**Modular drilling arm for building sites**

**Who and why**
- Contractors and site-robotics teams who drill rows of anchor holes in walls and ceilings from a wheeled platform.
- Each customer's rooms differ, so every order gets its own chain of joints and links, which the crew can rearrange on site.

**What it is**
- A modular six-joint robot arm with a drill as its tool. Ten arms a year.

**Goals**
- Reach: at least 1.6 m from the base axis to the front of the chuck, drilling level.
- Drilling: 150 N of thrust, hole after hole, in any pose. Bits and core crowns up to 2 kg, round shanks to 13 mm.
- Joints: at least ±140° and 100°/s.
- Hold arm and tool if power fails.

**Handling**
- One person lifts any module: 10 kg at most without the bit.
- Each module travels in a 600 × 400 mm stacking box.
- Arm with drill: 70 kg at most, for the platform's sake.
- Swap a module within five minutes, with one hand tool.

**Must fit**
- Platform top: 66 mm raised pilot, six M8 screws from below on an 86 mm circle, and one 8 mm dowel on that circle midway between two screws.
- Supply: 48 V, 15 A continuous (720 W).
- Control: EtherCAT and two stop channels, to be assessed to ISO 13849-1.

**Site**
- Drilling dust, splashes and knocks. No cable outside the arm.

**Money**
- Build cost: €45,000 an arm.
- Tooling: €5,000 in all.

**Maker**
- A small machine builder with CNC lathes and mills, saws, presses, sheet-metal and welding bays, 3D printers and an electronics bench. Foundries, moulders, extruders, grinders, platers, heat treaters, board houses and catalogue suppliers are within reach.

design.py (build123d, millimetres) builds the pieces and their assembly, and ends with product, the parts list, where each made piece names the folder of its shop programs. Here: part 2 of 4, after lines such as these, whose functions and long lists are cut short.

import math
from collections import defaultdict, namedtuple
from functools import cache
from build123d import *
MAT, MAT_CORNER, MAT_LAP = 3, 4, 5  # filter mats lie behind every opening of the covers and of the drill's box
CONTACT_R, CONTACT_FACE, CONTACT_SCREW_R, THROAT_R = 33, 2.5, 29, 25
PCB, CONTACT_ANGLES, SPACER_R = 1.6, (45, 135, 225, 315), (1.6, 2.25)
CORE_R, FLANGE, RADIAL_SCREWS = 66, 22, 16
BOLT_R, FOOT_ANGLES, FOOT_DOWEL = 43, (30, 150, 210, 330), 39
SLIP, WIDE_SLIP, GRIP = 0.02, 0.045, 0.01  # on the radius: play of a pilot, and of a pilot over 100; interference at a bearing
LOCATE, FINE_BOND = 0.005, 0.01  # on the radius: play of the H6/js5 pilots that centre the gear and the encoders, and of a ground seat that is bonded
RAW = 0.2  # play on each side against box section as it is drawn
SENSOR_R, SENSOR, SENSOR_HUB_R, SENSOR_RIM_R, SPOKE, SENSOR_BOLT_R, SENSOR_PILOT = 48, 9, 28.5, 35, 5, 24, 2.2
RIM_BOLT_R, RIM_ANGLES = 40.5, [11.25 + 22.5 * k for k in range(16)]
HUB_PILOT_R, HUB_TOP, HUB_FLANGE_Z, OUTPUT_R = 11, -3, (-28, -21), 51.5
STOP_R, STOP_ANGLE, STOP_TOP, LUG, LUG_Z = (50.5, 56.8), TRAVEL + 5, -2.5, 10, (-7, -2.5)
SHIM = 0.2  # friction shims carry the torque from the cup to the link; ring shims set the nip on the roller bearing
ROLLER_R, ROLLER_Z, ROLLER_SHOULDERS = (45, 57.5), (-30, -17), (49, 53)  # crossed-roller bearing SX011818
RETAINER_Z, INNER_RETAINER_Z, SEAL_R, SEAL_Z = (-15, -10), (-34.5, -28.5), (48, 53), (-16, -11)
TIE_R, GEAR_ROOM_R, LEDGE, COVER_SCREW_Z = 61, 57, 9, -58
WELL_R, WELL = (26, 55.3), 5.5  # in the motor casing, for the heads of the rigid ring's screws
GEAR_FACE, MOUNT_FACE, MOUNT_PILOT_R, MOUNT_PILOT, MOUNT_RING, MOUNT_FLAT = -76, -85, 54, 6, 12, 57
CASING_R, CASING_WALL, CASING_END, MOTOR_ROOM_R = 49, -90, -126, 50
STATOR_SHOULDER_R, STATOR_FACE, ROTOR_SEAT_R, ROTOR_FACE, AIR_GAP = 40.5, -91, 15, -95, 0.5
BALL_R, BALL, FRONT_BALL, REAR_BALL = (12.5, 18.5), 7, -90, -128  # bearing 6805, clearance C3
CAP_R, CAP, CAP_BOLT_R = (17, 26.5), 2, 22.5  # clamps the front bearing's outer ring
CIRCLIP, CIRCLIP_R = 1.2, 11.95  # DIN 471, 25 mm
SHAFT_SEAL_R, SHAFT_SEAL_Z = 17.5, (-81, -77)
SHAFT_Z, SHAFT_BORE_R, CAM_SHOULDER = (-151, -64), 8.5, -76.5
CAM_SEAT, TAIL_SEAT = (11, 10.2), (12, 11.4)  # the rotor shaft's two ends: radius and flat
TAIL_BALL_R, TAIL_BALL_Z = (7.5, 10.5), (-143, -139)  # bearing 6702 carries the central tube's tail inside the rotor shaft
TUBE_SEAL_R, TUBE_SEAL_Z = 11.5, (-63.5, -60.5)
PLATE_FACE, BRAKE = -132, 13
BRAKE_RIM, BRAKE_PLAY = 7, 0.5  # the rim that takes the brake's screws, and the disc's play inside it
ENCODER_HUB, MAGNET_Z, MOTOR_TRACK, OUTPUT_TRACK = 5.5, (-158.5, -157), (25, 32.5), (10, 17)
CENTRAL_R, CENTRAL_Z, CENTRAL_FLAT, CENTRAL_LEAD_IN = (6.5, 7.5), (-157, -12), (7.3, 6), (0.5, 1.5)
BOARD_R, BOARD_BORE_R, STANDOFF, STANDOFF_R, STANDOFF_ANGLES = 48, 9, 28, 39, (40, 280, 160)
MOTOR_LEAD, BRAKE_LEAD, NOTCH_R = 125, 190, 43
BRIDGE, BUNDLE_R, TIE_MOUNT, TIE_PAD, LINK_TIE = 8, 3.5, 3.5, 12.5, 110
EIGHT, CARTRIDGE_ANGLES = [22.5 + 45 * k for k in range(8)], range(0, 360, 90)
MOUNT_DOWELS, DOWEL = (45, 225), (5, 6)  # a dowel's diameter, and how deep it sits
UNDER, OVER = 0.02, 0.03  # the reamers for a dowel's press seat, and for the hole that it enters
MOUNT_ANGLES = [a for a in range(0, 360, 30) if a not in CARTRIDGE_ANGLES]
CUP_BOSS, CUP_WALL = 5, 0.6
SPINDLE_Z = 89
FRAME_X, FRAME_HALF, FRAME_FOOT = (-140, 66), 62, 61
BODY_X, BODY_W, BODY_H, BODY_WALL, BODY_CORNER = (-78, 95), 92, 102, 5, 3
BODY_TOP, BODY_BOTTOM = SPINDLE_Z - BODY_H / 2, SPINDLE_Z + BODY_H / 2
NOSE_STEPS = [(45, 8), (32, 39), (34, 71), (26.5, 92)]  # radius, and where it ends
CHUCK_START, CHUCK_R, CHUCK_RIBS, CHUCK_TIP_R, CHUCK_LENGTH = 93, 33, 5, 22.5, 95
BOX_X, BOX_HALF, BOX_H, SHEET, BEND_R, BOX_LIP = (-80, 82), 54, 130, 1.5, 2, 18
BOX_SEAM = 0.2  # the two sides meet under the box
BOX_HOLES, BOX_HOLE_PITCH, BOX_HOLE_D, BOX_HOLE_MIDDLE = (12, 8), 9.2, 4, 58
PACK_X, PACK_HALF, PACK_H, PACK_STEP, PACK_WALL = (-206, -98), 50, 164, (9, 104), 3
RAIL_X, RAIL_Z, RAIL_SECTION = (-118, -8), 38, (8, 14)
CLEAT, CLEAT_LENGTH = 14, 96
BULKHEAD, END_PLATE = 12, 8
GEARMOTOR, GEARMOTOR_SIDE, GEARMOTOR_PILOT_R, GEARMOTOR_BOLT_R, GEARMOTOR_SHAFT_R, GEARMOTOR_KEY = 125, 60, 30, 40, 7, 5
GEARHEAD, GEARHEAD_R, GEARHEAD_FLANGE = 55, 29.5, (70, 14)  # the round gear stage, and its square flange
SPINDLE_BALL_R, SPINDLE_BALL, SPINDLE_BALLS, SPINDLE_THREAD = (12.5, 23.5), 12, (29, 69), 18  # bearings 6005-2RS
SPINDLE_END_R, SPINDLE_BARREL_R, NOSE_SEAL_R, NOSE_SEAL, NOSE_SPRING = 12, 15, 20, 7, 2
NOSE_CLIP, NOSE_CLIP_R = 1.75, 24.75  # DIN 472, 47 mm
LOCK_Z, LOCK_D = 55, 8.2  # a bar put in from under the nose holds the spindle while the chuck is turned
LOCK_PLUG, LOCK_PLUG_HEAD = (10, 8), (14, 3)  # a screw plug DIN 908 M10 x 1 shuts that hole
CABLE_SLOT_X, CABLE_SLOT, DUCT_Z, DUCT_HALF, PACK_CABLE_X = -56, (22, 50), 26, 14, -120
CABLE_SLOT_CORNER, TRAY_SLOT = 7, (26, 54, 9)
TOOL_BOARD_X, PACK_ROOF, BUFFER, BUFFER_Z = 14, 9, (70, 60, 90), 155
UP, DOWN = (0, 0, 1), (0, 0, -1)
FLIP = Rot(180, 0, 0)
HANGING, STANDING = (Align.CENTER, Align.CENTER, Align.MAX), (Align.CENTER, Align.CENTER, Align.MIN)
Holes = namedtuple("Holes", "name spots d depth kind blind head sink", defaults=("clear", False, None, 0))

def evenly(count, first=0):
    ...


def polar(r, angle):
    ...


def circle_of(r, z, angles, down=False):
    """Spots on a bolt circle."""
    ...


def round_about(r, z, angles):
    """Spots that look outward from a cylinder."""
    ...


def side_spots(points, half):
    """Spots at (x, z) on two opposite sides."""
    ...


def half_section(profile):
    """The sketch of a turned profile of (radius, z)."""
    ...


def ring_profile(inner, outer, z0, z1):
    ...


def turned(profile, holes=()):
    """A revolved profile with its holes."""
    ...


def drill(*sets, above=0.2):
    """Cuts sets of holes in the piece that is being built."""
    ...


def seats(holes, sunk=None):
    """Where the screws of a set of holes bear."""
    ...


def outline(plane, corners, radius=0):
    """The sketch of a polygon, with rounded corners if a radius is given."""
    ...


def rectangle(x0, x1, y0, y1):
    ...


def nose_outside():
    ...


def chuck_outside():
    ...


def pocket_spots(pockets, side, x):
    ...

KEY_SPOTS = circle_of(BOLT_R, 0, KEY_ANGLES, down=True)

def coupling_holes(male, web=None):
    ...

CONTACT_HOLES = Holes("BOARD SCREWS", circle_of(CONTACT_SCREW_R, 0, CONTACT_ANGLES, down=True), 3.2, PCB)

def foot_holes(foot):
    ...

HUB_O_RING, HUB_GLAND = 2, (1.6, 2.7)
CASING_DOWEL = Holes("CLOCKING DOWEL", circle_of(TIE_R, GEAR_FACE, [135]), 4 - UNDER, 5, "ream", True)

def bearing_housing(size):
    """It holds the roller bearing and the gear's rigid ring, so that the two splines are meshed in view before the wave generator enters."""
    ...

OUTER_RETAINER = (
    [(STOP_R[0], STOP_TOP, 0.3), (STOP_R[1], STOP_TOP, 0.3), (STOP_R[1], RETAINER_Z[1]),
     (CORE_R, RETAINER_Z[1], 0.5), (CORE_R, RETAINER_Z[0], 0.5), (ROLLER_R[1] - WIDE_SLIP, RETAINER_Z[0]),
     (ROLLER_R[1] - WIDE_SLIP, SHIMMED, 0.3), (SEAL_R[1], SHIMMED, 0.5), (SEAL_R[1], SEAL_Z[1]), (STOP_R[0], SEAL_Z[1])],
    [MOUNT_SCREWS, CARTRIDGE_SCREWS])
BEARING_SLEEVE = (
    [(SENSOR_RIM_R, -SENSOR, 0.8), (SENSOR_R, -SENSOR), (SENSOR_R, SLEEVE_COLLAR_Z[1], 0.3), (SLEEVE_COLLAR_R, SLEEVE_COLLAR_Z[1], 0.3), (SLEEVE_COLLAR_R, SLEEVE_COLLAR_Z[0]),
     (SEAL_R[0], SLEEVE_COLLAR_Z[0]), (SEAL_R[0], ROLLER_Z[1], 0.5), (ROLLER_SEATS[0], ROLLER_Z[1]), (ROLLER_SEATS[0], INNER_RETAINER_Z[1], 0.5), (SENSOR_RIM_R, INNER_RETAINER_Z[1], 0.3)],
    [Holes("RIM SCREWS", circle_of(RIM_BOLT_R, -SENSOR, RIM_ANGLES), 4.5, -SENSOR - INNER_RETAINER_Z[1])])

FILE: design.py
INNER_RETAINER = (
    [(SENSOR_RIM_R, INNER_RETAINER_Z[1], 0.3), (ROLLER_R[0] - WIDE_SLIP, INNER_RETAINER_Z[1], 0.3), (ROLLER_R[0] - WIDE_SLIP, ROLLER_Z[0] - SHIM),
     (ROLLER_SHOULDERS[0], ROLLER_Z[0] - SHIM, 0.3), (ROLLER_SHOULDERS[0], INNER_RETAINER_Z[0], 0.5), (SENSOR_RIM_R, INNER_RETAINER_Z[0], 0.5)],
    [Holes("RIM SCREWS", circle_of(RIM_BOLT_R, INNER_RETAINER_Z[1], RIM_ANGLES), 4, INNER_RETAINER_Z[1] - INNER_RETAINER_Z[0], "tap")])
SENSOR_SCREWS = Holes("HUB SCREWS", circle_of(SENSOR_BOLT_R, 0, EIGHT), 5.5, SENSOR)
RIM_SCREWS = Holes("RIM SCREWS", circle_of(RIM_BOLT_R, 0, RIM_ANGLES), 4.5, SENSOR, head=(7.5, 4.3))
SENSOR_HOLES = [SENSOR_SCREWS, RIM_SCREWS, Holes("LINK SCREWS", circle_of(BOLT_R, 0, EIGHT), 5, SENSOR, "tap")]


def sensor_profile(stock=0):
    """With the collar from which the stop lug is milled."""
    inner, seat, pilot, back, edge = HUB_PILOT_R - stock, SENSOR_R - LOCATE + stock, SENSOR_R - SLIP + stock, -SENSOR - stock, 0.3 + 2 * stock
    return [(inner, back, edge), (seat, back, edge), (seat, LUG_Z[0]), (STOP_R[1], LUG_Z[0]), (STOP_R[1], LUG_Z[1]), (pilot, LUG_Z[1]), (pilot, stock, edge), (inner, stock, edge)]


def sensor_plan():
    with BuildSketch() as plan:
        Circle(SENSOR_R + 0.3)
        Rectangle(STOP_R[1] - 0.5, LUG, align=(Align.MIN, Align.CENTER))
        fillet([v for v in plan.vertices() if 0 < v.X < SENSOR_R + 1], 2.1)
    return plan.sketch


def stop_plan():
    """The stop block's flanks lie flat on the lug at both ends of the travel."""
    ends = [Rot(0, 0, STOP_ANGLE) * Pos(r, LUG / 2) for r in (STOP_R[0] - 4, STOP_R[1] + 4)]
    flank = [(end.position.X, end.position.Y) for end in ends]
    return outline(Plane.XY, flank + [(x, -y) for x, y in flank[::-1]])


def make_torque_sensor():
    middle, width = (SENSOR_HUB_R + SENSOR_RIM_R) / 2, SENSOR_RIM_R - SENSOR_HUB_R
    beside = math.degrees(math.asin((SPOKE + width) / 2 / middle))
    with BuildPart() as sensor:
        revolve(half_section(sensor_profile()), Axis.Z)
        extrude(sensor_plan(), amount=SENSOR + 1, both=True, mode=Mode.INTERSECT)
        with BuildSketch():
            for spoke in evenly(4):
                with BuildLine(mode=Mode.PRIVATE) as window:
                    CenterArc((0, 0), middle, spoke + beside, 90 - 2 * beside)
                SlotArc(window.wire(), width)
        extrude(amount=SENSOR, both=True, mode=Mode.SUBTRACT)
        drill(*SENSOR_HOLES)
    return sensor.part


def output_hub(size):
    """It joins the cup to the sensor's hub. Only its O-ring touches the sleeve."""
    face, seat, body, neck = -SENSOR - SHIM, size.cup_seat + SHIM, SENSOR_HUB_R + 0.5, size.boss_r + 3
    flange, root, middle, half = SENSOR_RIM_R - 0.2, SENSOR_RIM_R - HUB_GLAND[0], sum(HUB_FLANGE_Z) / 2, HUB_GLAND[1] / 2
    profile = [(CENTRAL_R[0], HUB_TOP, 0.5), (HUB_PILOT_R - LOCATE, HUB_TOP, 0.5), (HUB_PILOT_R - LOCATE, face), (body, face, 0.5), (body, HUB_FLANGE_Z[1]),
               (flange, HUB_FLANGE_Z[1], 0.5), (flange, middle + half), (root, middle + half), (root, middle - half), (flange, middle - half), (flange, HUB_FLANGE_Z[0], 0.5),
               (neck, HUB_FLANGE_Z[0]), (neck, seat - 2, 0.5), (size.boss_r, seat - 2, 0.3), (size.boss_r, seat),
               (CENTRAL_R[1] + FINE_BOND, seat, 0.5), (CENTRAL_R[1] + FINE_BOND, CENTRAL_Z[1]), (CENTRAL_R[0], CENTRAL_Z[1])]
    return profile, [Holes("SENSOR SCREWS", circle_of(SENSOR_BOLT_R, face, EIGHT), 5, 12.5, "tap", True),
                     Holes("CUP SCREWS", circle_of(size.cup_bolt_r, seat, CUP_ANGLES, down=True), size.cup_screw[0], 13, "tap", True)]


PLATE_ANGLES, RING_ANGLES, CUP_ANGLES = evenly(3, 100), evenly(16), evenly(8)
CASING_RIM, CASING_PILOT_R, CASING_STEP = GEAR_FACE + 3.5, MOUNT_PILOT_R - WIDE_SLIP, MOUNT_FACE - MOUNT_PILOT
CAP_SCREWS = Holes("CAP SCREWS", circle_of(CAP_BOLT_R, FRONT_BALL - CAP, evenly(3), down=True), 3.4, CAP)


def motor_casing(size):
    bore = size.stator_r[1]
    profile = [(SHAFT_SEAL_R, GEAR_FACE, 0.5), (WELL_R[1], GEAR_FACE), (WELL_R[1], CASING_RIM, 0.3), (GEAR_ROOM_R - LOCATE, CASING_RIM, 0.5), (GEAR_ROOM_R - LOCATE, GEAR_FACE),
               (CORE_R, GEAR_FACE, 0.5), (CORE_R, MOUNT_FACE, 0.5), (CASING_PILOT_R, MOUNT_FACE), (CASING_PILOT_R, CASING_STEP, 0.5), (CASING_R, CASING_STEP), (CASING_R, CASING_END, 0.5),
               (bore, CASING_END, 0.5), (bore, STATOR_FACE), (STATOR_SHOULDER_R, STATOR_FACE), (STATOR_SHOULDER_R, CASING_WALL), (BALL_R[1] - GRIP / 2, CASING_WALL, 0.5),
               (BALL_R[1] - GRIP / 2, FRONT_BALL + BALL), (SHAFT_SEAL_R - 0.4, FRONT_BALL + BALL), (SHAFT_SEAL_R - 0.4, SHAFT_SEAL_Z[0]), (SHAFT_SEAL_R, SHAFT_SEAL_Z[0])]
    if size.tied:
        plate_taps = Holes("REAR PLATE SCREWS", circle_of(size.plate_bolt_r, GEAR_FACE - WELL, PLATE_ANGLES), 3, GEAR_FACE - WELL - STATOR_FACE, "tap")
    else:
        plate_taps = Holes("REAR PLATE SCREWS", circle_of(size.plate_bolt_r, CASING_END, PLATE_ANGLES, down=True), 3, 7, "tap", True)
    return profile, [Holes("CARTRIDGE SCREWS", circle_of(TIE_R, GEAR_FACE, CARTRIDGE_ANGLES), 4, GEAR_FACE - MOUNT_FACE, "tap"),
                     Holes("MOUNTING SCREWS", circle_of(TIE_R, GEAR_FACE, MOUNT_ANGLES), 4.5, GEAR_FACE - MOUNT_FACE),
                     Holes("MOUNTING DOWELS", circle_of(TIE_R, GEAR_FACE, MOUNT_DOWELS), DOWEL[0] + OVER, GEAR_FACE - MOUNT_FACE, "ream"), CASING_DOWEL,
                     plate_taps, Holes("CAP SCREWS", seats(CAP_SCREWS, CAP), 3, 5, "tap", True)]


JOURNAL_R, GRINDING = BALL_R[0] + GRIP / 2, 0.1  # the k5 seats of the 25 mm bearings, and the stock left on them
CAM_SEAT_R, TAIL_R, TAIL_BORE_R = CAM_SEAT[0] - FINE_BOND, TAIL_SEAT[0] - SLIP, TAIL_BALL_R[1] - GRIP / 2
CIRCLIP_GROOVE = (FRONT_BALL + BALL - 0.1, FRONT_BALL + BALL + CIRCLIP)
ROTOR_SHAFT = [(SHAFT_BORE_R, SHAFT_Z[1]), (CAM_SEAT_R, SHAFT_Z[1], 0.5), (CAM_SEAT_R, CAM_SHOULDER), (JOURNAL_R, CAM_SHOULDER, 0.5),
               (JOURNAL_R, CIRCLIP_GROOVE[1]), (CIRCLIP_R, CIRCLIP_GROOVE[1]), (CIRCLIP_R, CIRCLIP_GROOVE[0]), (JOURNAL_R, CIRCLIP_GROOVE[0]),
               (JOURNAL_R, FRONT_BALL), (BALL_R[0] + 1.5, FRONT_BALL), (BALL_R[0] + 1.5, ROTOR_FACE + 2), (ROTOR_SEAT_R + 2, ROTOR_FACE + 2, 0.5), (ROTOR_SEAT_R + 2, ROTOR_FACE),
               (ROTOR_SEAT_R - SLIP, ROTOR_FACE), (ROTOR_SEAT_R - SLIP, REAR_BALL + BALL + 2, 0.5), (BALL_R[0] + 1.5, REAR_BALL + BALL + 2), (BALL_R[0] + 1.5, REAR_BALL + BALL),
               (JOURNAL_R, REAR_BALL + BALL), (JOURNAL_R, REAR_BALL, 0.3), (TAIL_R, REAR_BALL), (TAIL_R, SHAFT_Z[0], 0.3),
               (TAIL_BORE_R, SHAFT_Z[0], 0.3), (TAIL_BORE_R, TAIL_BALL_Z[1]), (TAIL_BORE_R - 0.9, TAIL_BALL_Z[1]), (TAIL_BORE_R - 0.9, TAIL_BALL_Z[1] + 1), (SHAFT_BORE_R, TAIL_BALL_Z[1] + 2)]
PLATE_SPIGOT, PLATE_LIP = CASING_END + 2.5, REAR_BALL + BALL + 0.3  # the rear bearing floats on its spring
PLATE_WEB, LEAD_HOLE_D = PLATE_SPIGOT - PLATE_FACE, 10
STANDOFFS = Holes("STANDOFFS", circle_of(STANDOFF_R, PLATE_FACE, STANDOFF_ANGLES, down=True), 3, PLATE_WEB, "tap")


def plate_screws(size):
    return Holes("CASING SCREWS", circle_of(size.plate_bolt_r, PLATE_FACE, PLATE_ANGLES, down=True), 3.4, PLATE_WEB if size.tied else CASING_END - PLATE_FACE)


def brake_screws(size):
    return Holes("BRAKE SCREWS", circle_of(size.brake_r - BRAKE_RIM / 2, PLATE_FACE, evenly(3, 40), down=True), 3, PLATE_WEB, "tap")


def lead_hole(size):
    return Holes("MOTOR LEADS", circle_of(size.lead_r, PLATE_FACE, [MOTOR_LEAD], down=True), LEAD_HOLE_D, PLATE_WEB)


def rear_plate(size):
    spigot = size.stator_r[1] - SLIP
    profile = [(BALL_R[1] + SLIP, PLATE_FACE, 0.5), (CASING_R, PLATE_FACE, 0.5), (CASING_R, CASING_END), (spigot, CASING_END), (spigot, PLATE_SPIGOT, 0.3), (23, PLATE_SPIGOT),
               (23, PLATE_LIP + 1.5, 0.5), (16.5, PLATE_LIP + 1.5), (16.5, PLATE_LIP), (BALL_R[1] + SLIP, PLATE_LIP)]
    return profile, [plate_screws(size), brake_screws(size), STANDOFFS, lead_hole(size)]


MOTOR_HUB_R, MOTOR_LIP_R = MOTOR_TRACK[0] + 3, MOTOR_TRACK[1] + 1  # the lip centres the motor's ring, and a spigot the output's
MOTOR_HUB_SCREW = Holes("SET SCREW", round_about(MOTOR_HUB_R, SHAFT_Z[0] + ENCODER_HUB / 2, [0]), 3, MOTOR_HUB_R - TAIL_SEAT[0] + 0.5, "tap")
OUTPUT_HUB_SCREW = Holes("SET SCREW", round_about(OUTPUT_TRACK[1], MAGNET_Z[1] + ENCODER_HUB / 2, [90]), 3, OUTPUT_TRACK[1] - CENTRAL_R[1] + 0.5, "tap")
MOTOR_ENCODER_HUB = (
    [(TAIL_SEAT[0], SHAFT_Z[0] + ENCODER_HUB, 0.3), (MOTOR_HUB_R, SHAFT_Z[0] + ENCODER_HUB, 0.3), (MOTOR_HUB_R, SHAFT_Z[0]), (MOTOR_LIP_R, SHAFT_Z[0], 0.3),
     (MOTOR_LIP_R, MAGNET_Z[1] - 1), (MOTOR_TRACK[1] + SLIP, MAGNET_Z[1] - 1, 0.3), (MOTOR_TRACK[1] + SLIP, MAGNET_Z[1]), (MOTOR_TRACK[0], MAGNET_Z[1]),
     (MOTOR_TRACK[0], SHAFT_Z[0]), (TAIL_SEAT[0], SHAFT_Z[0])],
    [MOTOR_HUB_SCREW, Holes("KEY ACCESS", round_about(MOTOR_LIP_R, MAGNET_Z[1] + ENCODER_HUB / 2, [90]), 3.4, MOTOR_LIP_R - MOTOR_TRACK[0] + 0.5)])
# The hub bottoms on the tube's end, which sets the reading gap; its flared mouth keeps the wires off that end.
OUTPUT_ENCODER_HUB = (
    [(CENTRAL_R[1] + LOCATE, MAGNET_Z[1] + ENCODER_HUB, 0.3), (OUTPUT_TRACK[1], MAGNET_Z[1] + ENCODER_HUB, 0.3), (OUTPUT_TRACK[1], MAGNET_Z[1]),
     (OUTPUT_TRACK[0] - FINE_BOND, MAGNET_Z[1]), (OUTPUT_TRACK[0] - FINE_BOND, MAGNET_Z[0] - 0.5, 0.3), (CENTRAL_R[0] - 0.3, MAGNET_Z[0] - 0.5, 1),
     (CENTRAL_R[0] - 0.3, CENTRAL_Z[0], 0.3), (CENTRAL_R[1] + LOCATE, CENTRAL_Z[0])],
    [OUTPUT_HUB_SCREW])


def make_bearing_housing(size):
    return turned(*bearing_housing(size))


def make_bearing_sleeve():
    return turned(*BEARING_SLEEVE)


def make_outer_retainer():
    with BuildPart() as lug_way:
        revolve(half_section(ring_profile(0, CORE_R, RETAINER_Z[1], 0)), Axis.Z)
        extrude(stop_plan(), amount=CORE_R, both=True, mode=Mode.SUBTRACT)
    with BuildPart() as retainer:
        add(turned(*OUTER_RETAINER))
        add(lug_way.part, mode=Mode.SUBTRACT)
    return retainer.part


def make_inner_retainer():
    return turned(*INNER_RETAINER)


def make_output_hub(size):
    return turned(*output_hub(size))


def make_motor_casing(size):
    with BuildPart() as casing:
        add(turned(*motor_casing(size)))
        revolve(half_section(ring_profile(*WELL_R, GEAR_FACE - WELL, GEAR_FACE)), Axis.Z, mode=Mode.SUBTRACT)
    return casing.part


def make_bearing_cap():
    return turned(ring_profile(*CAP_R, FRONT_BALL - CAP, FRONT_BALL), [CAP_SCREWS])


def make_rear_plate(size):
    return turned(*rear_plate(size))


def make_motor_encoder_hub():
    return turned(*MOTOR_ENCODER_HUB)


def make_output_encoder_hub():
    return turned(*OUTPUT_ENCODER_HUB)


def make_central_tube():
    (inner, outer), (tail, top), (flat, length), (drop, taper) = CENTRAL_R, CENTRAL_Z, CENTRAL_FLAT, CENTRAL_LEAD_IN
    with BuildPart() as tube:
        revolve(half_section([(inner, tail), (outer - drop, tail), (outer, tail + taper), (outer, top - taper), (outer - drop, top), (inner, top)]), Axis.Z)
        extrude(outline(Plane.YZ, rectangle(flat, outer + 1, tail, tail + length)), amount=outer, both=True, mode=Mode.SUBTRACT)
    return tube.part


def make_rotor_shaft():
    with BuildPart() as shaft:
        revolve(half_section(ROTOR_SHAFT), Axis.Z)
        for (_, flat), z0, z1 in ((TAIL_SEAT, SHAFT_Z[0], REAR_BALL), (CAM_SEAT, CAM_SHOULDER, SHAFT_Z[1])):
            extrude(outline(Plane.XZ, rectangle(flat, BALL_R[0], z0, z1)), amount=BALL_R[0], both=True, mode=Mode.SUBTRACT)
    return shaft.part


# The board's parts face away from the motor, so its angles run the other way round.
BOARD_HOLES = Holes("STANDOFFS", circle_of(STANDOFF_R, PCB, [-a for a in STANDOFF_ANGLES]), 3.2, PCB)
BOARD_NOTCHES = [(-MOTOR_LEAD, NOTCH_R, 12), (-BRAKE_LEAD, NOTCH_R, 8)]  # angle, radius, width
# Leads that pass through the board lie between the two encoder rings, or outside them.
SOCKETS = {"J1": (-4, -39), "J2": (-3, -21), "J3": (11.5, -37), "J4": (12.5, -24), "J5": (-19, -9), "J6": (-40, -5), "J7": (-8, -29), "J8": (-19, -24)}


def make_drive_board():
    with BuildPart() as board:
        with BuildSketch():
            Circle(BOARD_R)
            Circle(BOARD_BORE_R, mode=Mode.SUBTRACT)
            for angle, r, width in BOARD_NOTCHES:
                SlotCenterPoint(polar(BOARD_R, angle), polar(r, angle), width, mode=Mode.SUBTRACT)
        extrude(amount=PCB)
        drill(BOARD_HOLES)
    return board.part


def make_cable_bridge():
    feet = [polar(STANDOFF_R, -a) for a in STANDOFF_ANGLES[:2]]
    post = polar(BUNDLE_R + 2.5, 180 - sum(STANDOFF_ANGLES[:2]) / 2)
    with BuildPart() as bridge:
        with BuildSketch(Plane.XY.offset(BRIDGE)):
            for foot in feet:
                for share, width in ((0.5, 4.6), (0.3, 6.8)):
                    SlotCenterPoint(tuple(f + (p - f) * share for f, p in zip(foot, post)), foot, width)
        extrude(amount=-5)
        with Locations(*feet):
            Cylinder(3.5, BRIDGE, align=STANDING)
            Cylinder(1.7, BRIDGE, align=STANDING, mode=Mode.SUBTRACT)
        with Locations((*post, BRIDGE - 3.5)):
            Cylinder(2.5, 9, align=STANDING)
    return bridge.part


# ---------------------------------------------------------------- drive cartridge: bought pieces


def make_ring(inner, outer, z0, z1):
    return turned(ring_profile(inner, outer, z0, z1))


def make_bearing_ring(radii, width, land, outer, ball=0):
    """One ring of a rolling bearing; land is the inner ring's outer radius. A ring that floats is located by the balls: their row is drawn on the outer ring."""
    with BuildPart() as ring:
        revolve(half_section(ring_profile(*((land + 0.25, radii[1]) if outer else (radii[0], land)), 0, width)), Axis.Z)
        if ball:
            with Locations((0, 0, width / 2)):
                Torus(sum(radii) / 2, ball / 2 + (0 if outer else 0.1), mode=Mode.ADD if outer else Mode.SUBTRACT)
    return ring.part


def make_lip_seal(inner, outer, mouth, back):
    """Its mouth faces the grease."""
    way = math.copysign(1, back - mouth)
    return turned([(outer, mouth), (outer, back, 0.5), (inner + 0.8, back), (inner, mouth + way), (inner, mouth + way / 2), (inner + 0.8, mouth + way / 2),
                   (inner + 1.6, back - way), (outer - 1, back - way), (outer - 1, mouth)])


def make_friction_shim(inner, outer, bolt_r, angles=EIGHT, d=5.5):
    return turned(ring_profile(inner, outer, 0, SHIM), [Holes("SCREWS", circle_of(bolt_r, SHIM, angles), d, SHIM)])


def make_cup_shim(size):
    return make_friction_shim(size.boss_bore_r, size.boss_r - 0.2, size.cup_bolt_r, CUP_ANGLES, cup_screws(size).d)


def make_o_ring(inner, cord):
    with BuildPart() as o_ring:
        Torus(inner + cord / 2, cord / 2)
    return o_ring.part


def keyed_by_flat(seat, profile):
    """A hub that is bored to order, with the rotor shaft's flat."""
    with BuildPart() as hub:
        revolve(half_section(profile), Axis.Z)
        with BuildSketch():
            Circle(seat[0])
            split(bisect_by=Plane.YZ.offset(seat[1] + SLIP), keep=Keep.BOTTOM)
        extrude(amount=-SHAFT_Z[0], both=True, mode=Mode.SUBTRACT)
    return hub.part

def ring_screws(size):
    return Holes("RIGID RING", circle_of(size.ring_bolt_r, GEAR_FACE, RING_ANGLES, down=True), size.ring_screw[0] + 0.5, size.ring)


def cup_screws(size):
    return Holes("CUP", circle_of(size.cup_bolt_r, size.cup_seat - CUP_BOSS, CUP_ANGLES, down=True), 1.1 * size.cup_screw[0], CUP_BOSS)


def make_circular_spline(size):
    inner, outer, top = size.cup_r + 0.1, size.ring_r - LOCATE, GEAR_FACE + size.ring
    return turned([(inner, GEAR_FACE), (outer, GEAR_FACE, 0.5), (outer, top, 0.5), (inner, top)], [ring_screws(size)])


def make_flexspline(size):
    floor, mouth, boss = size.cup_seat - 3.5, GEAR_FACE + 0.5, size.boss_r - LOCATE
    return turned([(size.boss_bore_r, size.cup_seat), (boss, size.cup_seat, 0.5), (boss, floor), (size.cup_r, floor, 1), (size.cup_r, mouth), (size.cup_r - CUP_WALL, mouth),
                   (size.cup_r - CUP_WALL, floor - CUP_WALL, 0.7), (boss, floor - CUP_WALL), (boss, size.cup_seat - CUP_BOSS), (size.boss_bore_r, size.cup_seat - CUP_BOSS)], [cup_screws(size)])


def make_wave_generator(size):
    cam, z0, z1, hub = size.cup_r - CUP_WALL - 0.1, GEAR_FACE + 1, GEAR_FACE + size.ring - 0.5, 14
    return keyed_by_flat(CAM_SEAT, [(0, CAM_SHOULDER), (hub, CAM_SHOULDER), (hub, z0), (cam, z0, 0.5), (cam, z1, 0.5), (hub, z1), (hub, TUBE_SEAL_Z[1]),
                                    (TUBE_SEAL_R, TUBE_SEAL_Z[1]), (TUBE_SEAL_R, TUBE_SEAL_Z[0]), (0, TUBE_SEAL_Z[0])])


def make_stator(size):
    """A twelve-slot stack between its two potted winding heads. The bolt holes of the large one lie behind three of its teeth."""
    bore, outer = size.stator_r
    with BuildPart() as stator:
        revolve(half_section([(*corner, 0.5) for corner in ring_profile(bore, outer - SLIP, STATOR_FACE - size.stator, STATOR_FACE)]), Axis.Z)
        with Locations(*round_about(bore, ROTOR_FACE - size.rotor / 2, evenly(12, PLATE_ANGLES[0] + 15))):
            Box(size.rotor, 2, 3, mode=Mode.SUBTRACT)
        if size.tied:
            drill(plate_screws(size)._replace(depth=CASING_WALL - PLATE_FACE))
    return stator.part


def make_rotor(size):
    return turned([(*corner, 0.5) for corner in ring_profile(ROTOR_SEAT_R, size.stator_r[0] - AIR_GAP, ROTOR_FACE - size.rotor, ROTOR_FACE)])


def brake_holes(size):
    return Holes("SCREWS", seats(brake_screws(size), -BRAKE), 3.4, BRAKE, head=(5.8, 3.5))


def make_brake_body(size):
    z, room = PLATE_FACE, size.brake_r - BRAKE_RIM
    profile = [(14.5, z), (size.brake_r, z), (size.brake_r, z - BRAKE), (14.5, z - BRAKE), (14.5, z - 5), (room, z - 5), (room, z - 2), (14.5, z - 2)]
    return turned(profile, [brake_holes(size)])


def make_brake_disc(size):
    z, rim = PLATE_FACE, size.brake_r - BRAKE_RIM - BRAKE_PLAY
    return keyed_by_flat(TAIL_SEAT, [(0, REAR_BALL), (14, REAR_BALL), (14, z - 2.1), (rim, z - 2.1), (rim, z - 4.9), (14, z - 4.9), (14, SHAFT_Z[0] + ENCODER_HUB), (0, SHAFT_Z[0] + ENCODER_HUB)])


GAUGE_R, GAUGE, AMPLIFIER = (12, 19), 1.6, (4.2, 8.2, 12.5)
AMPLIFIER_SPOT = Rot(0, 0, 135) * Pos(GAUGE_R[1] - 2, 0)
GAUGE_SPOT = AMPLIFIER_SPOT * Pos(0, 0, AMPLIFIER[2] - 2.5) * Rot(0, -90, 0)  # the mouth of the amplifier's JST GH socket faces the axis


def make_gauge_circuit():
    with BuildPart() as circuit:
        revolve(half_section(ring_profile(*GAUGE_R, 0, GAUGE)), Axis.Z)
        with PolarLocations(GAUGE_R[1] - 1, 4):
            Box(17, SPOKE - 1, 0.3, align=(Align.MIN, Align.CENTER, Align.MIN))
        with Locations(AMPLIFIER_SPOT):
            Box(*AMPLIFIER, align=(Align.MIN, Align.CENTER, Align.MIN))
    return circuit.part


def make_lead_bush():
    r, length = LEAD_HOLE_D / 2, PLATE_WEB
    return turned([(r - 0.7, 1, 0.4), (r + 0.4, 1), (r + 0.4, 0), (r, 0), (r, -length), (r + 0.4, -length), (r, -length - 1), (r - 0.7, -length - 1)])


def make_tie_mount():
    with BuildPart() as mount:
        Box(TIE_PAD, TIE_PAD, 1, align=STANDING)
        Box(4, 7, TIE_MOUNT, align=STANDING)
        with Locations((0, 0, 1)):
            Box(4, 3.5, 1.5, align=STANDING, mode=Mode.SUBTRACT)
    return mount.part


def make_grommet():
    """It is squeezed between the hub's bore and the wires."""
    inner, outer = BUNDLE_R - 0.45, CENTRAL_R[0] + 0.3
    return turned([(inner, HUB_TOP - 7), (outer, HUB_TOP - 7, 0.8), (outer, HUB_TOP), (9.5, HUB_TOP), (9.5, HUB_TOP + 1), (inner, HUB_TOP + 1, 1)])


# ---------------------------------------------------------------- drill


def top_spots(points, z, down=True):
    return [Pos(x, y, z) * (FLIP if down else Pos()) for x, y in points]


def both_sides(xs, y):
    return [(x, side * y) for x in xs for side in (-1, 1)]


ON_SPINDLE = Pos(BODY_X[1], 0, SPINDLE_Z) * Rot(0, 90, 0)  # z runs out along the spindle from the body's face
BODY_BOLTS, TRAY_BOLTS = both_sides((-60, 56), 35), both_sides((-30, 50), 36)
PACK_BOLTS, CLEAT_BOLTS = both_sides([PACK_X[1] - 12], 35), both_sides([FRAME_X[0] - CLEAT / 2], 38)
BULKHEAD_BOLTS = [(BODY_X[1] - BULKHEAD / 2, SPINDLE_Z + z) for z in (-38, 38)]
END_PLATE_BOLTS = [(BODY_X[0] + END_PLATE / 2, SPINDLE_Z)]
RAIL_BOLTS = [(RAIL_X[0] + 10, RAIL_Z), (RAIL_X[1] - 10, RAIL_Z)]
CLEAT_Z, BOX_BOTTOM = FRAME_FOOT - CLEAT / 2, BODY_BOTTOM + BOX_H
TOOL_BOARD = Pos(TOOL_BOARD_X, 0, BODY_BOTTOM + SHEET + STANDOFF)
TOOL_STANDOFFS = [(TOOL_BOARD_X + x, y) for x, y in (polar(STANDOFF_R, -a) for a in STANDOFF_ANGLES)]
LIP_BOLTS = [spot for y in (12, 38) for spot in both_sides((BOX_X[0] + 12, BOX_X[1] - 12), y)]
CLEAT_SPOTS = pocket_spots([(-24, CLEAT_Z), (24, CLEAT_Z)], -1, -FRAME_X[0])
FRAME_BODY_SCREWS = Holes("BODY SCREWS", top_spots(BODY_BOLTS, FLANGE), 5.5, BODY_TOP - FLANGE, head=(9.5, 9))
FRAME_PACK_SCREWS = Holes("REAR BOX SCREWS", top_spots(PACK_BOLTS, FLANGE), 4.5, FRAME_FOOT - FLANGE, head=(8, 27))
FRAME_HOLES = [Holes("FLANGE SCREWS", circle_of(BOLT_R, FLANGE, FOOT_ANGLES, down=True), 6, BODY_TOP - FLANGE, "tap"), foot_holes(FLANGE)[1], FRAME_BODY_SCREWS, FRAME_PACK_SCREWS,
               Holes("RAIL SCREWS", side_spots(RAIL_BOLTS, FRAME_HALF), 4, 8, "tap", True), Holes("CLEAT SCREWS", CLEAT_SPOTS, 4, 8, "tap", True)]


def make_drill_frame():
    with BuildPart() as frame:
        extrude(outline(Plane.XY.offset(FLANGE), rectangle(*FRAME_X, -FRAME_HALF, FRAME_HALF), 4), amount=FRAME_FOOT - FLANGE)
        saddle = rectangle(BODY_X[0] - 10, FRAME_X[1] + 20, -BODY_W / 2 - RAW, BODY_W / 2 + RAW)
        extrude(outline(Plane.XY.offset(BODY_TOP), saddle, 9), amount=FRAME_FOOT, mode=Mode.SUBTRACT)
        with BuildSketch(Plane.XY.offset(DUCT_Z)):
            add(outline(Plane.XY, rectangle(PACK_CABLE_X - 8, CABLE_SLOT_X + 8, -CABLE_SLOT[1] / 2, CABLE_SLOT[1] / 2), 9))
            Rectangle(-CABLE_SLOT_X, 2 * DUCT_HALF, align=(Align.MAX, Align.CENTER))
        extrude(amount=FRAME_FOOT, mode=Mode.SUBTRACT)
        Cylinder(THROAT_R, FRAME_FOOT, align=STANDING, mode=Mode.SUBTRACT)
        drill(*FRAME_HOLES)
    return frame.part


BODY_SIDE_SCREWS = Holes("END PLATE SCREWS", side_spots(BULKHEAD_BOLTS + END_PLATE_BOLTS, BODY_W / 2), 4.5, BODY_WALL)
BODY_HOLES = [Holes("FRAME SCREWS", top_spots(BODY_BOLTS, BODY_TOP), 5, BODY_WALL, "tap"), Holes("TRAY SCREWS", top_spots(TRAY_BOLTS, BODY_BOTTOM, False), 4, BODY_WALL, "tap"),
              Holes("STANDOFFS", top_spots(TOOL_STANDOFFS, BODY_BOTTOM, False), 3, BODY_WALL, "tap"), BODY_SIDE_SCREWS]


def make_drill_body():
    with BuildPart() as body:
        with BuildSketch(Plane.YZ.offset(BODY_X[0])), Locations((0, SPINDLE_Z)):
            RectangleRounded(BODY_W, BODY_H, BODY_CORNER)
            Rectangle(BODY_W - 2 * BODY_WALL, BODY_H - 2 * BODY_WALL, mode=Mode.SUBTRACT)
        extrude(amount=BODY_X[1] - BODY_X[0])
        with BuildSketch(), Locations((CABLE_SLOT_X, 0)):
            RectangleRounded(*CABLE_SLOT, CABLE_SLOT_CORNER)
        extrude(amount=BODY_BOTTOM, mode=Mode.SUBTRACT)
        drill(*BODY_HOLES)
    return body.part


PLUG_W, PLUG_H = BODY_W - 2 * (BODY_WALL + RAW), BODY_H - 2 * (BODY_WALL + RAW)
NOSE_SCREWS = Holes("GEARMOTOR SCREWS", circle_of(GEARMOTOR_BOLT_R, 0, evenly(4, 45), down=True), 5.5, NOSE_STEPS[0][1])
BULKHEAD_HOLES = [Holes("GEARMOTOR SCREWS", [ON_SPINDLE * s * FLIP for s in NOSE_SCREWS.spots], 5.5, BULKHEAD), Holes("BODY SCREWS", side_spots(BULKHEAD_BOLTS, PLUG_W / 2), 4, 8.5, "tap", True)]
END_PLATE_HOLES = [Holes("BODY SCREWS", side_spots(END_PLATE_BOLTS, PLUG_W / 2), 4, 8.5, "tap", True)]


def body_plug(x, thickness, holes, bore=0):
    with BuildPart() as plate:
        with BuildSketch(Plane.YZ.offset(x)), Locations((0, SPINDLE_Z)):
            RectangleRounded(PLUG_W, PLUG_H, 2)
            if bore:
                Circle(bore, mode=Mode.SUBTRACT)
        extrude(amount=thickness)
        drill(*holes)
    return plate.part


def make_drill_bulkhead():
    return body_plug(BODY_X[1] - BULKHEAD, BULKHEAD, BULKHEAD_HOLES, GEARMOTOR_PILOT_R)


def make_drill_end_plate():
    return body_plug(BODY_X[0], END_PLATE, END_PLATE_HOLES)


# Both outer rings slide in one H7 bore. The wave spring pushes the spindle back against the circlip, which takes the thrust.
NOSE_SEAT, NOSE_SHOULDER, NOSE_GROOVE = SPINDLE_BALL_R[1] + 0.01, SPINDLE_BALLS[1] + SPINDLE_BALL + NOSE_SPRING, SPINDLE_BALLS[0] - NOSE_CLIP - 0.1
NOSE_SEAL_Z = (NOSE_STEPS[-1][1] - NOSE_SEAL, NOSE_STEPS[-1][1])
NOSE_LOCK = Holes("SPINDLE LOCK", round_about(NOSE_STEPS[2][0], LOCK_Z, [180]), LOCK_PLUG[0], 12, "tap", head=(LOCK_PLUG_HEAD[0] + 1, LOCK_PLUG_HEAD[1]))
DRILL_NOSE = ([(SPINDLE_BALL_R[1] + 0.5, -4, 0.5), (GEARMOTOR_PILOT_R - SLIP, -4, 0.5), (GEARMOTOR_PILOT_R - SLIP, 0), *nose_outside(), (NOSE_SEAL_R, NOSE_SEAL_Z[1], 0.7),
               (NOSE_SEAL_R, NOSE_SEAL_Z[0]), (NOSE_SEAL_R - 2, NOSE_SEAL_Z[0]), (NOSE_SEAL_R - 2, NOSE_SHOULDER), (NOSE_SEAT, NOSE_SHOULDER), (NOSE_SEAT, SPINDLE_BALLS[0]),
               (NOSE_CLIP_R, SPINDLE_BALLS[0]), (NOSE_CLIP_R, NOSE_GROOVE), (NOSE_SEAT, NOSE_GROOVE), (NOSE_SEAT, NOSE_GROOVE - 4), (SPINDLE_BALL_R[1] + 0.5, NOSE_GROOVE - 6)],
              [NOSE_SCREWS, NOSE_LOCK])
SPINDLE_TAIL, KEY_SLOT_END, SOCKET_END = 3, 26, 28
THREAD_Z = (CHUCK_START + 6, CHUCK_START + 24)
# Each bearing passes loosely over its own end of the spindle, and is pressed only along its seat, up to the barrel.
REAR_SEAT, FRONT_SEAT = ((z, z + SPINDLE_BALL) for z in SPINDLE_BALLS)
DRILL_SPINDLE = [(GEARMOTOR_SHAFT_R, SPINDLE_TAIL, 0.5), (SPINDLE_END_R, SPINDLE_TAIL, 1), (SPINDLE_END_R, REAR_SEAT[0] - 1.5), (JOURNAL_R, REAR_SEAT[0]), (JOURNAL_R, REAR_SEAT[1]),
                 (SPINDLE_BARREL_R, REAR_SEAT[1], 0.3), (SPINDLE_BARREL_R, FRONT_SEAT[0], 0.3), (JOURNAL_R, FRONT_SEAT[0]), (JOURNAL_R, FRONT_SEAT[1]),
                 (SPINDLE_END_R, FRONT_SEAT[1] + 1.5), (SPINDLE_END_R, CHUCK_START - 1.5), (SPINDLE_END_R - 0.5, CHUCK_START), (7, CHUCK_START), (7, THREAD_Z[0]),
                 (SPINDLE_THREAD / 2, THREAD_Z[0]), (SPINDLE_THREAD / 2, THREAD_Z[1], 1.6), (0, THREAD_Z[1]), (0, SOCKET_END + 4.6), (6, SOCKET_END + 1), (6, SOCKET_END), (GEARMOTOR_SHAFT_R, SOCKET_END)]
SPINDLE_LOCK = Holes("SPINDLE LOCK", round_about(SPINDLE_BARREL_R, LOCK_Z, [180]), LOCK_D, 2 * SPINDLE_BARREL_R + 0.2)
# A screw through the chuck's floor keeps it on in reverse. It is right-handed, and locks by its finer pitch where others are left-handed
CHUCK_SCREW = Holes("CHUCK SCREW", [Pos(0, 0, THREAD_Z[1])], 6, 13, "tap", True)
CHUCK_FLOOR = (THREAD_Z[1] - CHUCK_START + 4, THREAD_Z[1] - CHUCK_START + 9)


def make_drill_nose():
    return turned(*DRILL_NOSE)


def make_drill_spindle():
    with BuildPart() as spindle:
        revolve(half_section(DRILL_SPINDLE), Axis.Z)
        with BuildSketch(Plane.YZ):
            SlotOverall(2 * KEY_SLOT_END, GEARMOTOR_KEY, rotation=90)
        extrude(amount=SPINDLE_BALL_R[0] + 1, mode=Mode.SUBTRACT)
        drill(SPINDLE_LOCK, CHUCK_SCREW)
    return spindle.part


def make_chuck():
    """A keyless chuck for round shanks of 3 to 16, on an M18 nose."""
    r, bore, (under, over) = SPINDLE_THREAD / 2, 0.55 * CHUCK_SCREW.d, CHUCK_FLOOR
    return turned([(bore, under), (r, under), (r, 0), *chuck_outside(), (9, CHUCK_LENGTH, 1), (9, over), (bore, over)])


def make_gearmotor():
    side, flange = GEARHEAD_FLANGE
    with BuildPart() as case:
        with BuildSketch(Plane.XY.offset(-BULKHEAD)):
            RectangleRounded(side, side, 6)
        extrude(amount=-flange)
        with Locations((0, 0, -BULKHEAD)):
            Cylinder(GEARHEAD_R, GEARHEAD, align=HANGING)
        with BuildSketch(Plane.XY.offset(-BULKHEAD - GEARHEAD)):
            RectangleRounded(GEARMOTOR_SIDE, GEARMOTOR_SIDE, 10)
        extrude(amount=GEARHEAD - GEARMOTOR)
        revolve(half_section(ring_profile(0, GEARMOTOR_PILOT_R - SLIP, -BULKHEAD, 3 - BULKHEAD)), Axis.Z)
        revolve(half_section(ring_profile(0, GEARMOTOR_SHAFT_R + 0.03, -BULKHEAD - 25, 0)), Axis.Z, mode=Mode.SUBTRACT)
        drill(Holes("FACE", circle_of(GEARMOTOR_BOLT_R, -BULKHEAD, evenly(4, 45)), 5, 12))
    return case.part


def make_gearmotor_shaft():
    with BuildPart() as shaft:
        revolve(half_section([(0, -BULKHEAD - 25), (GEARMOTOR_SHAFT_R - SLIP, -BULKHEAD - 25), (GEARMOTOR_SHAFT_R - SLIP, KEY_SLOT_END, 0.5), (0, KEY_SLOT_END)]), Axis.Z)
        with BuildSketch(Plane.YZ), Locations((0, 14)):
            SlotOverall(20, GEARMOTOR_KEY - 2 * SLIP, rotation=90)
        extrude(amount=GEARMOTOR_SHAFT_R + 2)
    return shaft.part


def folded(plane, outside, inside):
    """The section of a folded sheet between its outer and its inner line."""
    with BuildSketch(plane) as section:
        with BuildLine():
            FilletPolyline(*outside, radius=BEND_R + SHEET)
            FilletPolyline(*inside, radius=BEND_R)
            Line(outside[0], inside[0])
            Line(outside[-1], inside[-1])
        make_face()
    return section.sketch


TRAY_HALF, LIP_HALF, LIP_NOTCH = BOX_HALF - SHEET - 0.5, BOX_HALF - SHEET - BEND_R - 0.5, 6
TRAY_SCREWS = Holes("BODY SCREWS", top_spots(TRAY_BOLTS, BODY_BOTTOM + SHEET, False), 4.5, SHEET)
TRAY_HOLES = [TRAY_SCREWS, Holes("STANDOFFS", top_spots(TOOL_STANDOFFS, BODY_BOTTOM + SHEET, False), 3.4, SHEET)]
CLINCH_HOLES = Holes("CLINCH NUTS", top_spots(LIP_BOLTS, BOX_BOTTOM - 2 * SHEET), 5.4, SHEET)
SIDE_SCREWS = Holes("TRAY SCREWS", top_spots(LIP_BOLTS[::2], BOX_BOTTOM, False), 4.8, SHEET)
PERFORATION = [(sum(BOX_X) / 2 + BOX_HOLE_PITCH * (i - (BOX_HOLES[0] - 1) / 2), BODY_BOTTOM + BOX_HOLE_MIDDLE + BOX_HOLE_PITCH * (k - (BOX_HOLES[1] - 1) / 2))
               for i in range(BOX_HOLES[0]) for k in range(BOX_HOLES[1])]
BOX_MAT = rectangle(*[end + way * (BOX_HOLE_D / 2 + MAT_LAP) for ends in zip(PERFORATION[0], PERFORATION[-1]) for end, way in zip(ends, (-1, 1))])


def make_box_tray():
    def line(t):
        (x0, x1), z0, z1 = BOX_X, BODY_BOTTOM + t, BOX_BOTTOM - SHEET - t
        return [(x0 + BOX_LIP, z1), (x0 + t, z1), (x0 + t, z0), (x1 - t, z0), (x1 - t, z1), (x1 - BOX_LIP, z1)]

    with BuildPart() as tray:
        extrude(folded(Plane.XZ, line(0), line(SHEET)), amount=TRAY_HALF, both=True)
        with Locations(*[(0, side * (LIP_HALF + 5), BOX_BOTTOM - SHEET - LIP_NOTCH) for side in (-1, 1)]):
            Box(4 * BOX_X[1], 10, 10, align=STANDING, mode=Mode.SUBTRACT)
        with BuildSketch(Plane.XY.offset(BODY_BOTTOM)), Locations((CABLE_SLOT_X, 0)):
            RectangleRounded(*TRAY_SLOT)
        extrude(amount=SHEET, mode=Mode.SUBTRACT)
        drill(*TRAY_HOLES, CLINCH_HOLES)
    return tray.part


def make_box_side():
    def line(t):
        return [(t - BOX_HALF, BODY_BOTTOM), (t - BOX_HALF, BOX_BOTTOM - t), (-BOX_SEAM, BOX_BOTTOM - t)]

    with BuildPart() as side:
        extrude(folded(Plane.YZ.offset(BOX_X[0]), line(0), line(SHEET)), amount=BOX_X[1] - BOX_X[0], dir=(1, 0, 0))
        with BuildSketch(Plane.XZ), Locations(*PERFORATION):
            Circle(BOX_HOLE_D / 2)
        extrude(amount=BOX_HALF, both=True, mode=Mode.SUBTRACT)
        drill(SIDE_SCREWS)
    return side.part


PACK_BOTTOM, PACK_MIDDLE = FRAME_FOOT + PACK_H, (PACK_X[0] + PACK_X[1] - PACK_STEP[0]) / 2
PACK_CORNERS = [(PACK_X[0] + 6, FRAME_FOOT + 6), (PACK_X[1] - 6, FRAME_FOOT + 20), (PACK_X[1] - PACK_STEP[0] - 6, PACK_BOTTOM - 6), (PACK_X[0] + 6, PACK_BOTTOM - 6)]
PACK_LID_SCREWS = Holes("LID SCREWS", [Pos(x, -PACK_HALF, z) * Rot(90, 0, 0) for x, z in PACK_CORNERS], 3.4, PACK_WALL, head=(6.4, 1))
BUFFER_SEAT, BUFFER_EAR = PACK_HALF - PACK_ROOF, 2
BUFFER_SPOTS = [Pos(PACK_MIDDLE, BUFFER_SEAT, BUFFER_Z + end * (BUFFER[2] / 2 + 8)) * Rot(90, 0, 0) for end in (-1, 1)]


def pack_outline(y, wall=0):
    (x0, x1), (step, at), top = PACK_X, PACK_STEP, FRAME_FOOT + (PACK_ROOF if wall else 0)
    return outline(Plane.XZ.offset(-y), [(x0 + wall, top), (x1 - wall, top), (x1 - wall, FRAME_FOOT + at - wall), (x1 - step - wall, FRAME_FOOT + at - wall),
                                         (x1 - step - wall, PACK_BOTTOM - wall), (x0 + wall, PACK_BOTTOM - wall)], 1.5)


def make_rear_box():
    with BuildPart() as box:
        extrude(pack_outline(PACK_HALF), amount=2 * PACK_HALF - PACK_WALL)
        extrude(outline(Plane.YZ, [(PACK_HALF - 4, FRAME_FOOT), (PACK_HALF, FRAME_FOOT), (PACK_HALF, FRAME_FOOT + 4)]), amount=PACK_X[0], mode=Mode.SUBTRACT)
        extrude(pack_outline(PACK_HALF - PACK_WALL, PACK_WALL), amount=2 * PACK_HALF, mode=Mode.SUBTRACT)
        with Locations(*seats(PACK_LID_SCREWS, PACK_WALL)):
            Cylinder(5, 10, align=HANGING)
        with Locations(*BUFFER_SPOTS):
            Box(BUFFER[0], 24, PACK_ROOF - 1, align=HANGING)
        drill(Holes("LID INSERTS", seats(PACK_LID_SCREWS, PACK_WALL), 4, 6), Holes("INSERTS", top_spots(PACK_BOLTS + CLEAT_BOLTS, FRAME_FOOT) + BUFFER_SPOTS, 5, 7.5),
              Holes("CABLE", top_spots([(PACK_CABLE_X, 0)], FRAME_FOOT), 16, PACK_ROOF + 1))
    return box.part


def make_rear_lid():
    with BuildPart() as lid:
        extrude(pack_outline(PACK_WALL - PACK_HALF), amount=PACK_WALL)
        drill(PACK_LID_SCREWS)
    return lid.part


BUFFER_SOCKET = (PACK_MIDDLE + 22, 0, BUFFER_Z - BUFFER[2] / 2 - 5)


def make_buffer():
    with BuildPart() as buffer:
        with Locations((PACK_MIDDLE, BUFFER_SEAT, BUFFER_Z)):
            Box(*BUFFER, align=(Align.CENTER, Align.MAX, Align.CENTER))
            Box(BUFFER[0], BUFFER_EAR, BUFFER[2] + 30, align=(Align.CENTER, Align.MAX, Align.CENTER))
        with Locations(BUFFER_SOCKET):
            Box(12, 7, 5, align=STANDING)
        drill(Holes("EARS", [s * Pos(0, 0, BUFFER_EAR) for s in BUFFER_SPOTS], 4.5, BUFFER_EAR))
    return buffer.part


RAIL_HOLES = Holes("FRAME SCREWS", top_spots([(x - sum(RAIL_X) / 2, 0) for x, _ in RAIL_BOLTS], RAIL_SECTION[0], False), 4.5, RAIL_SECTION[0], head=(8, 2.5))
CLEAT_HOLES = [Holes("BOX SCREWS", top_spots(CLEAT_BOLTS, FRAME_FOOT - CLEAT), 4.5, CLEAT, head=(8, 2)), Holes("FRAME SCREWS", [s * Pos(0, 0, CLEAT) for s in CLEAT_SPOTS], 4.5, CLEAT, head=(8, 2))]
BAR_CORNER = 2.5


def make_side_rail():
    with BuildPart() as rail:
        extrude(outline(Plane.YZ, rectangle(-RAIL_SECTION[1] / 2, RAIL_SECTION[1] / 2, 0, RAIL_SECTION[0]), BAR_CORNER), amount=(RAIL_X[1] - RAIL_X[0]) / 2, both=True)
        drill(RAIL_HOLES)
    return rail.part


def make_cleat():
    with BuildPart() as cleat:
        extrude(outline(Plane.XZ, rectangle(FRAME_X[0] - CLEAT, FRAME_X[0], FRAME_FOOT - CLEAT, FRAME_FOOT), BAR_CORNER), amount=CLEAT_LENGTH / 2, both=True)
        drill(*CLEAT_HOLES)
    return cleat.part


# ---------------------------------------------------------------- standard parts

CAP_HEADS = {3: (5.5, 2.5), 4: (7, 3), 5: (8.5, 4), 6: (10, 5), 8: (13, 6)}  # ISO 4762: head, key


def socket_screw(profile, key, top, depth):
    with BuildPart() as screw:
        revolve(half_section(profile), Axis.Z)
        with BuildSketch(Plane.XY.offset(top)):
            RegularPolygon(key / 2, 6, major_radius=False)
        extrude(amount=-depth, mode=Mode.SUBTRACT)
    return screw.part


def shank(d, length):
    return [(0, -length), (d / 2, -length, 0.12 * d)]


def make_cap_screw(d, length):
    head, key = CAP_HEADS[d]
    return socket_screw([*shank(d, length), (d / 2, 0), (head / 2, 0), (head / 2, d, 0.1 * d), (0, d)], key, d, 0.55 * d)


def make_button_screw(d, length):
    return socket_screw([*shank(d, length), (d / 2, 0), (0.95 * d, 0), (0.95 * d, 0.1 * d), (0.8 * d, 0.33 * d), (0.45 * d, 0.55 * d), (0, 0.55 * d)], (d + 1) / 2, 0.55 * d, 0.35 * d)


def make_countersunk_screw(d, length):
    return socket_screw([*shank(d, length), (d / 2, -0.62 * d), (1.12 * d, 0), (0, 0)], 2, 0, 1.3)


def make_set_screw(d, length):
    return socket_screw([*shank(d, length), (d / 2, 0), (0, 0)], d / 2, 0, d / 2)


def make_dowel(d, length):
    return turned([(0, 0), (d / 2, 0, 0.5), (d / 2, length, 0.5), (0, length)])


def make_insert(d, length):
    return make_ring(d / 2, d / 2 + 0.5, -length, 0)


def make_clinch_nut():
    return turned([(2, -0.9), (2.7, -0.9), (2.7, 0), (3.95, 0), (3.95, 2), (2, 2)])


def make_standoff():
    with BuildPart() as standoff:
        with BuildSketch():
            RegularPolygon(2.75, 6, major_radius=False)
        extrude(amount=STANDOFF)
        Cylinder(1.5, 6, align=HANGING)
        drill(Holes("THREAD", [Pos(0, 0, STANDOFF)], 3, 9))
    return standoff.part


def make_circlip(inner, outer, thickness, arc=340):
    with BuildPart() as clip:
        revolve(half_section(ring_profile(inner, outer, 0, thickness)), Axis.Z, arc)
    return clip.part


def make_lock_plug():
    (d, length), (head, high) = LOCK_PLUG, LOCK_PLUG_HEAD
    return socket_screw([*shank(d, length), (d / 2, 0), (head / 2, 0), (head / 2, high, 0.5), (0, high)], d / 2, high, d / 2)


# ---------------------------------------------------------------- the chain, in its order of assembly

places, bodies = defaultdict(list), {"base": []}
joins, order, joints, couples, drives, harnesses = [], [], [], [], [], []


def point(frame, x=0, y=0, z=0):
    return [round(v, 4) for v in (frame * Pos(x, y, z)).position]


def heading(frame, way=UP):
    return [round(v, 7) for v in (frame * Pos(*way)).position - frame.position]


class Stage:
    """A sub-assembly that is built on the bench. travel: how far its pieces move to be clear of it."""

    def __init__(self, name, travel):
        self.name, self.travel, self.steps = name, travel, []

    def fit(self, piece, body, place, way=UP, along=False, **joined):
        """Adds a copy that comes from its own direction way; along: in one step with the last. joined: the kind of join, and to which copies."""
        places[piece].append(place)
        copy = f"{piece}-{len(places[piece])}"
        bodies.setdefault(body, []).append(copy)
        joins.extend([copy, other, kind] for kind, others in joined.items() for other in ([others] if isinstance(others, str) else others))
        if along:
            self.steps[-1]["put"].append(copy)
        else:
            self.steps.append({"put": [copy], "from": heading(place, way), "travel": self.travel})
        return copy

    def fit_all(self, piece, body, frame, spots, **joined):
        """Adds screws or pins; those that stand parallel go in at one step."""
        ways = [Vector(heading(spot)) for spot in spots]
        return [self.fit(piece, body, frame * spot, along=k > 0 and ways[k].dot(ways[k - 1]) > 0.999, **joined) for k, spot in enumerate(spots)]

    def take(self, stage, frame, way=UP, path=()):
        """Adds a sub-assembly. path: its moves from its place outward, if it doesn't come straight."""
        order.append({"group": stage.name, "steps": stage.steps})
        moves = {"path": [heading(frame, move) for move in path]} if path else {"from": heading(frame, way), "travel": self.travel}
        self.steps.append({"put": ["@" + stage.name], **moves})


def fit_contacts(stage, body, flange, face, board="Contact board", male=False):
    """The board of a flange, screwed down hard on four spacers; on an output flange also its spring pins and keys."""
    if male:
        stage.fit_all("Key pin", body, face, KEY_SPOTS, press=flange)
    seat = face * Pos(0, 0, CONTACT_FACE)
    cushion = stage.fit("Board cushion" if male else "Input cushion", body, seat * Pos(0, 0, PCB), DOWN)
    stage.fit_all("Output spacer" if male else "Input spacer", body, face, coupling_holes(male)[1].spots, press=cushion)  # its holes are 0.5 under their size
    unit = Stage(f"contacts of {flange}", 20) if male else stage
    copy = unit.fit(board, body, seat, DOWN)
    if male:
        unit.fit("Spring pin block", body, seat, DOWN, solder=copy)
        stage.take(unit, face, DOWN)
    stage.fit_all("Button screw M3x8" if male else "Button screw M3x10", body, seat, CONTACT_HOLES.spots)
    return copy


Drive = namedtuple("Drive", "stage frame output board bridge gauges grommet")
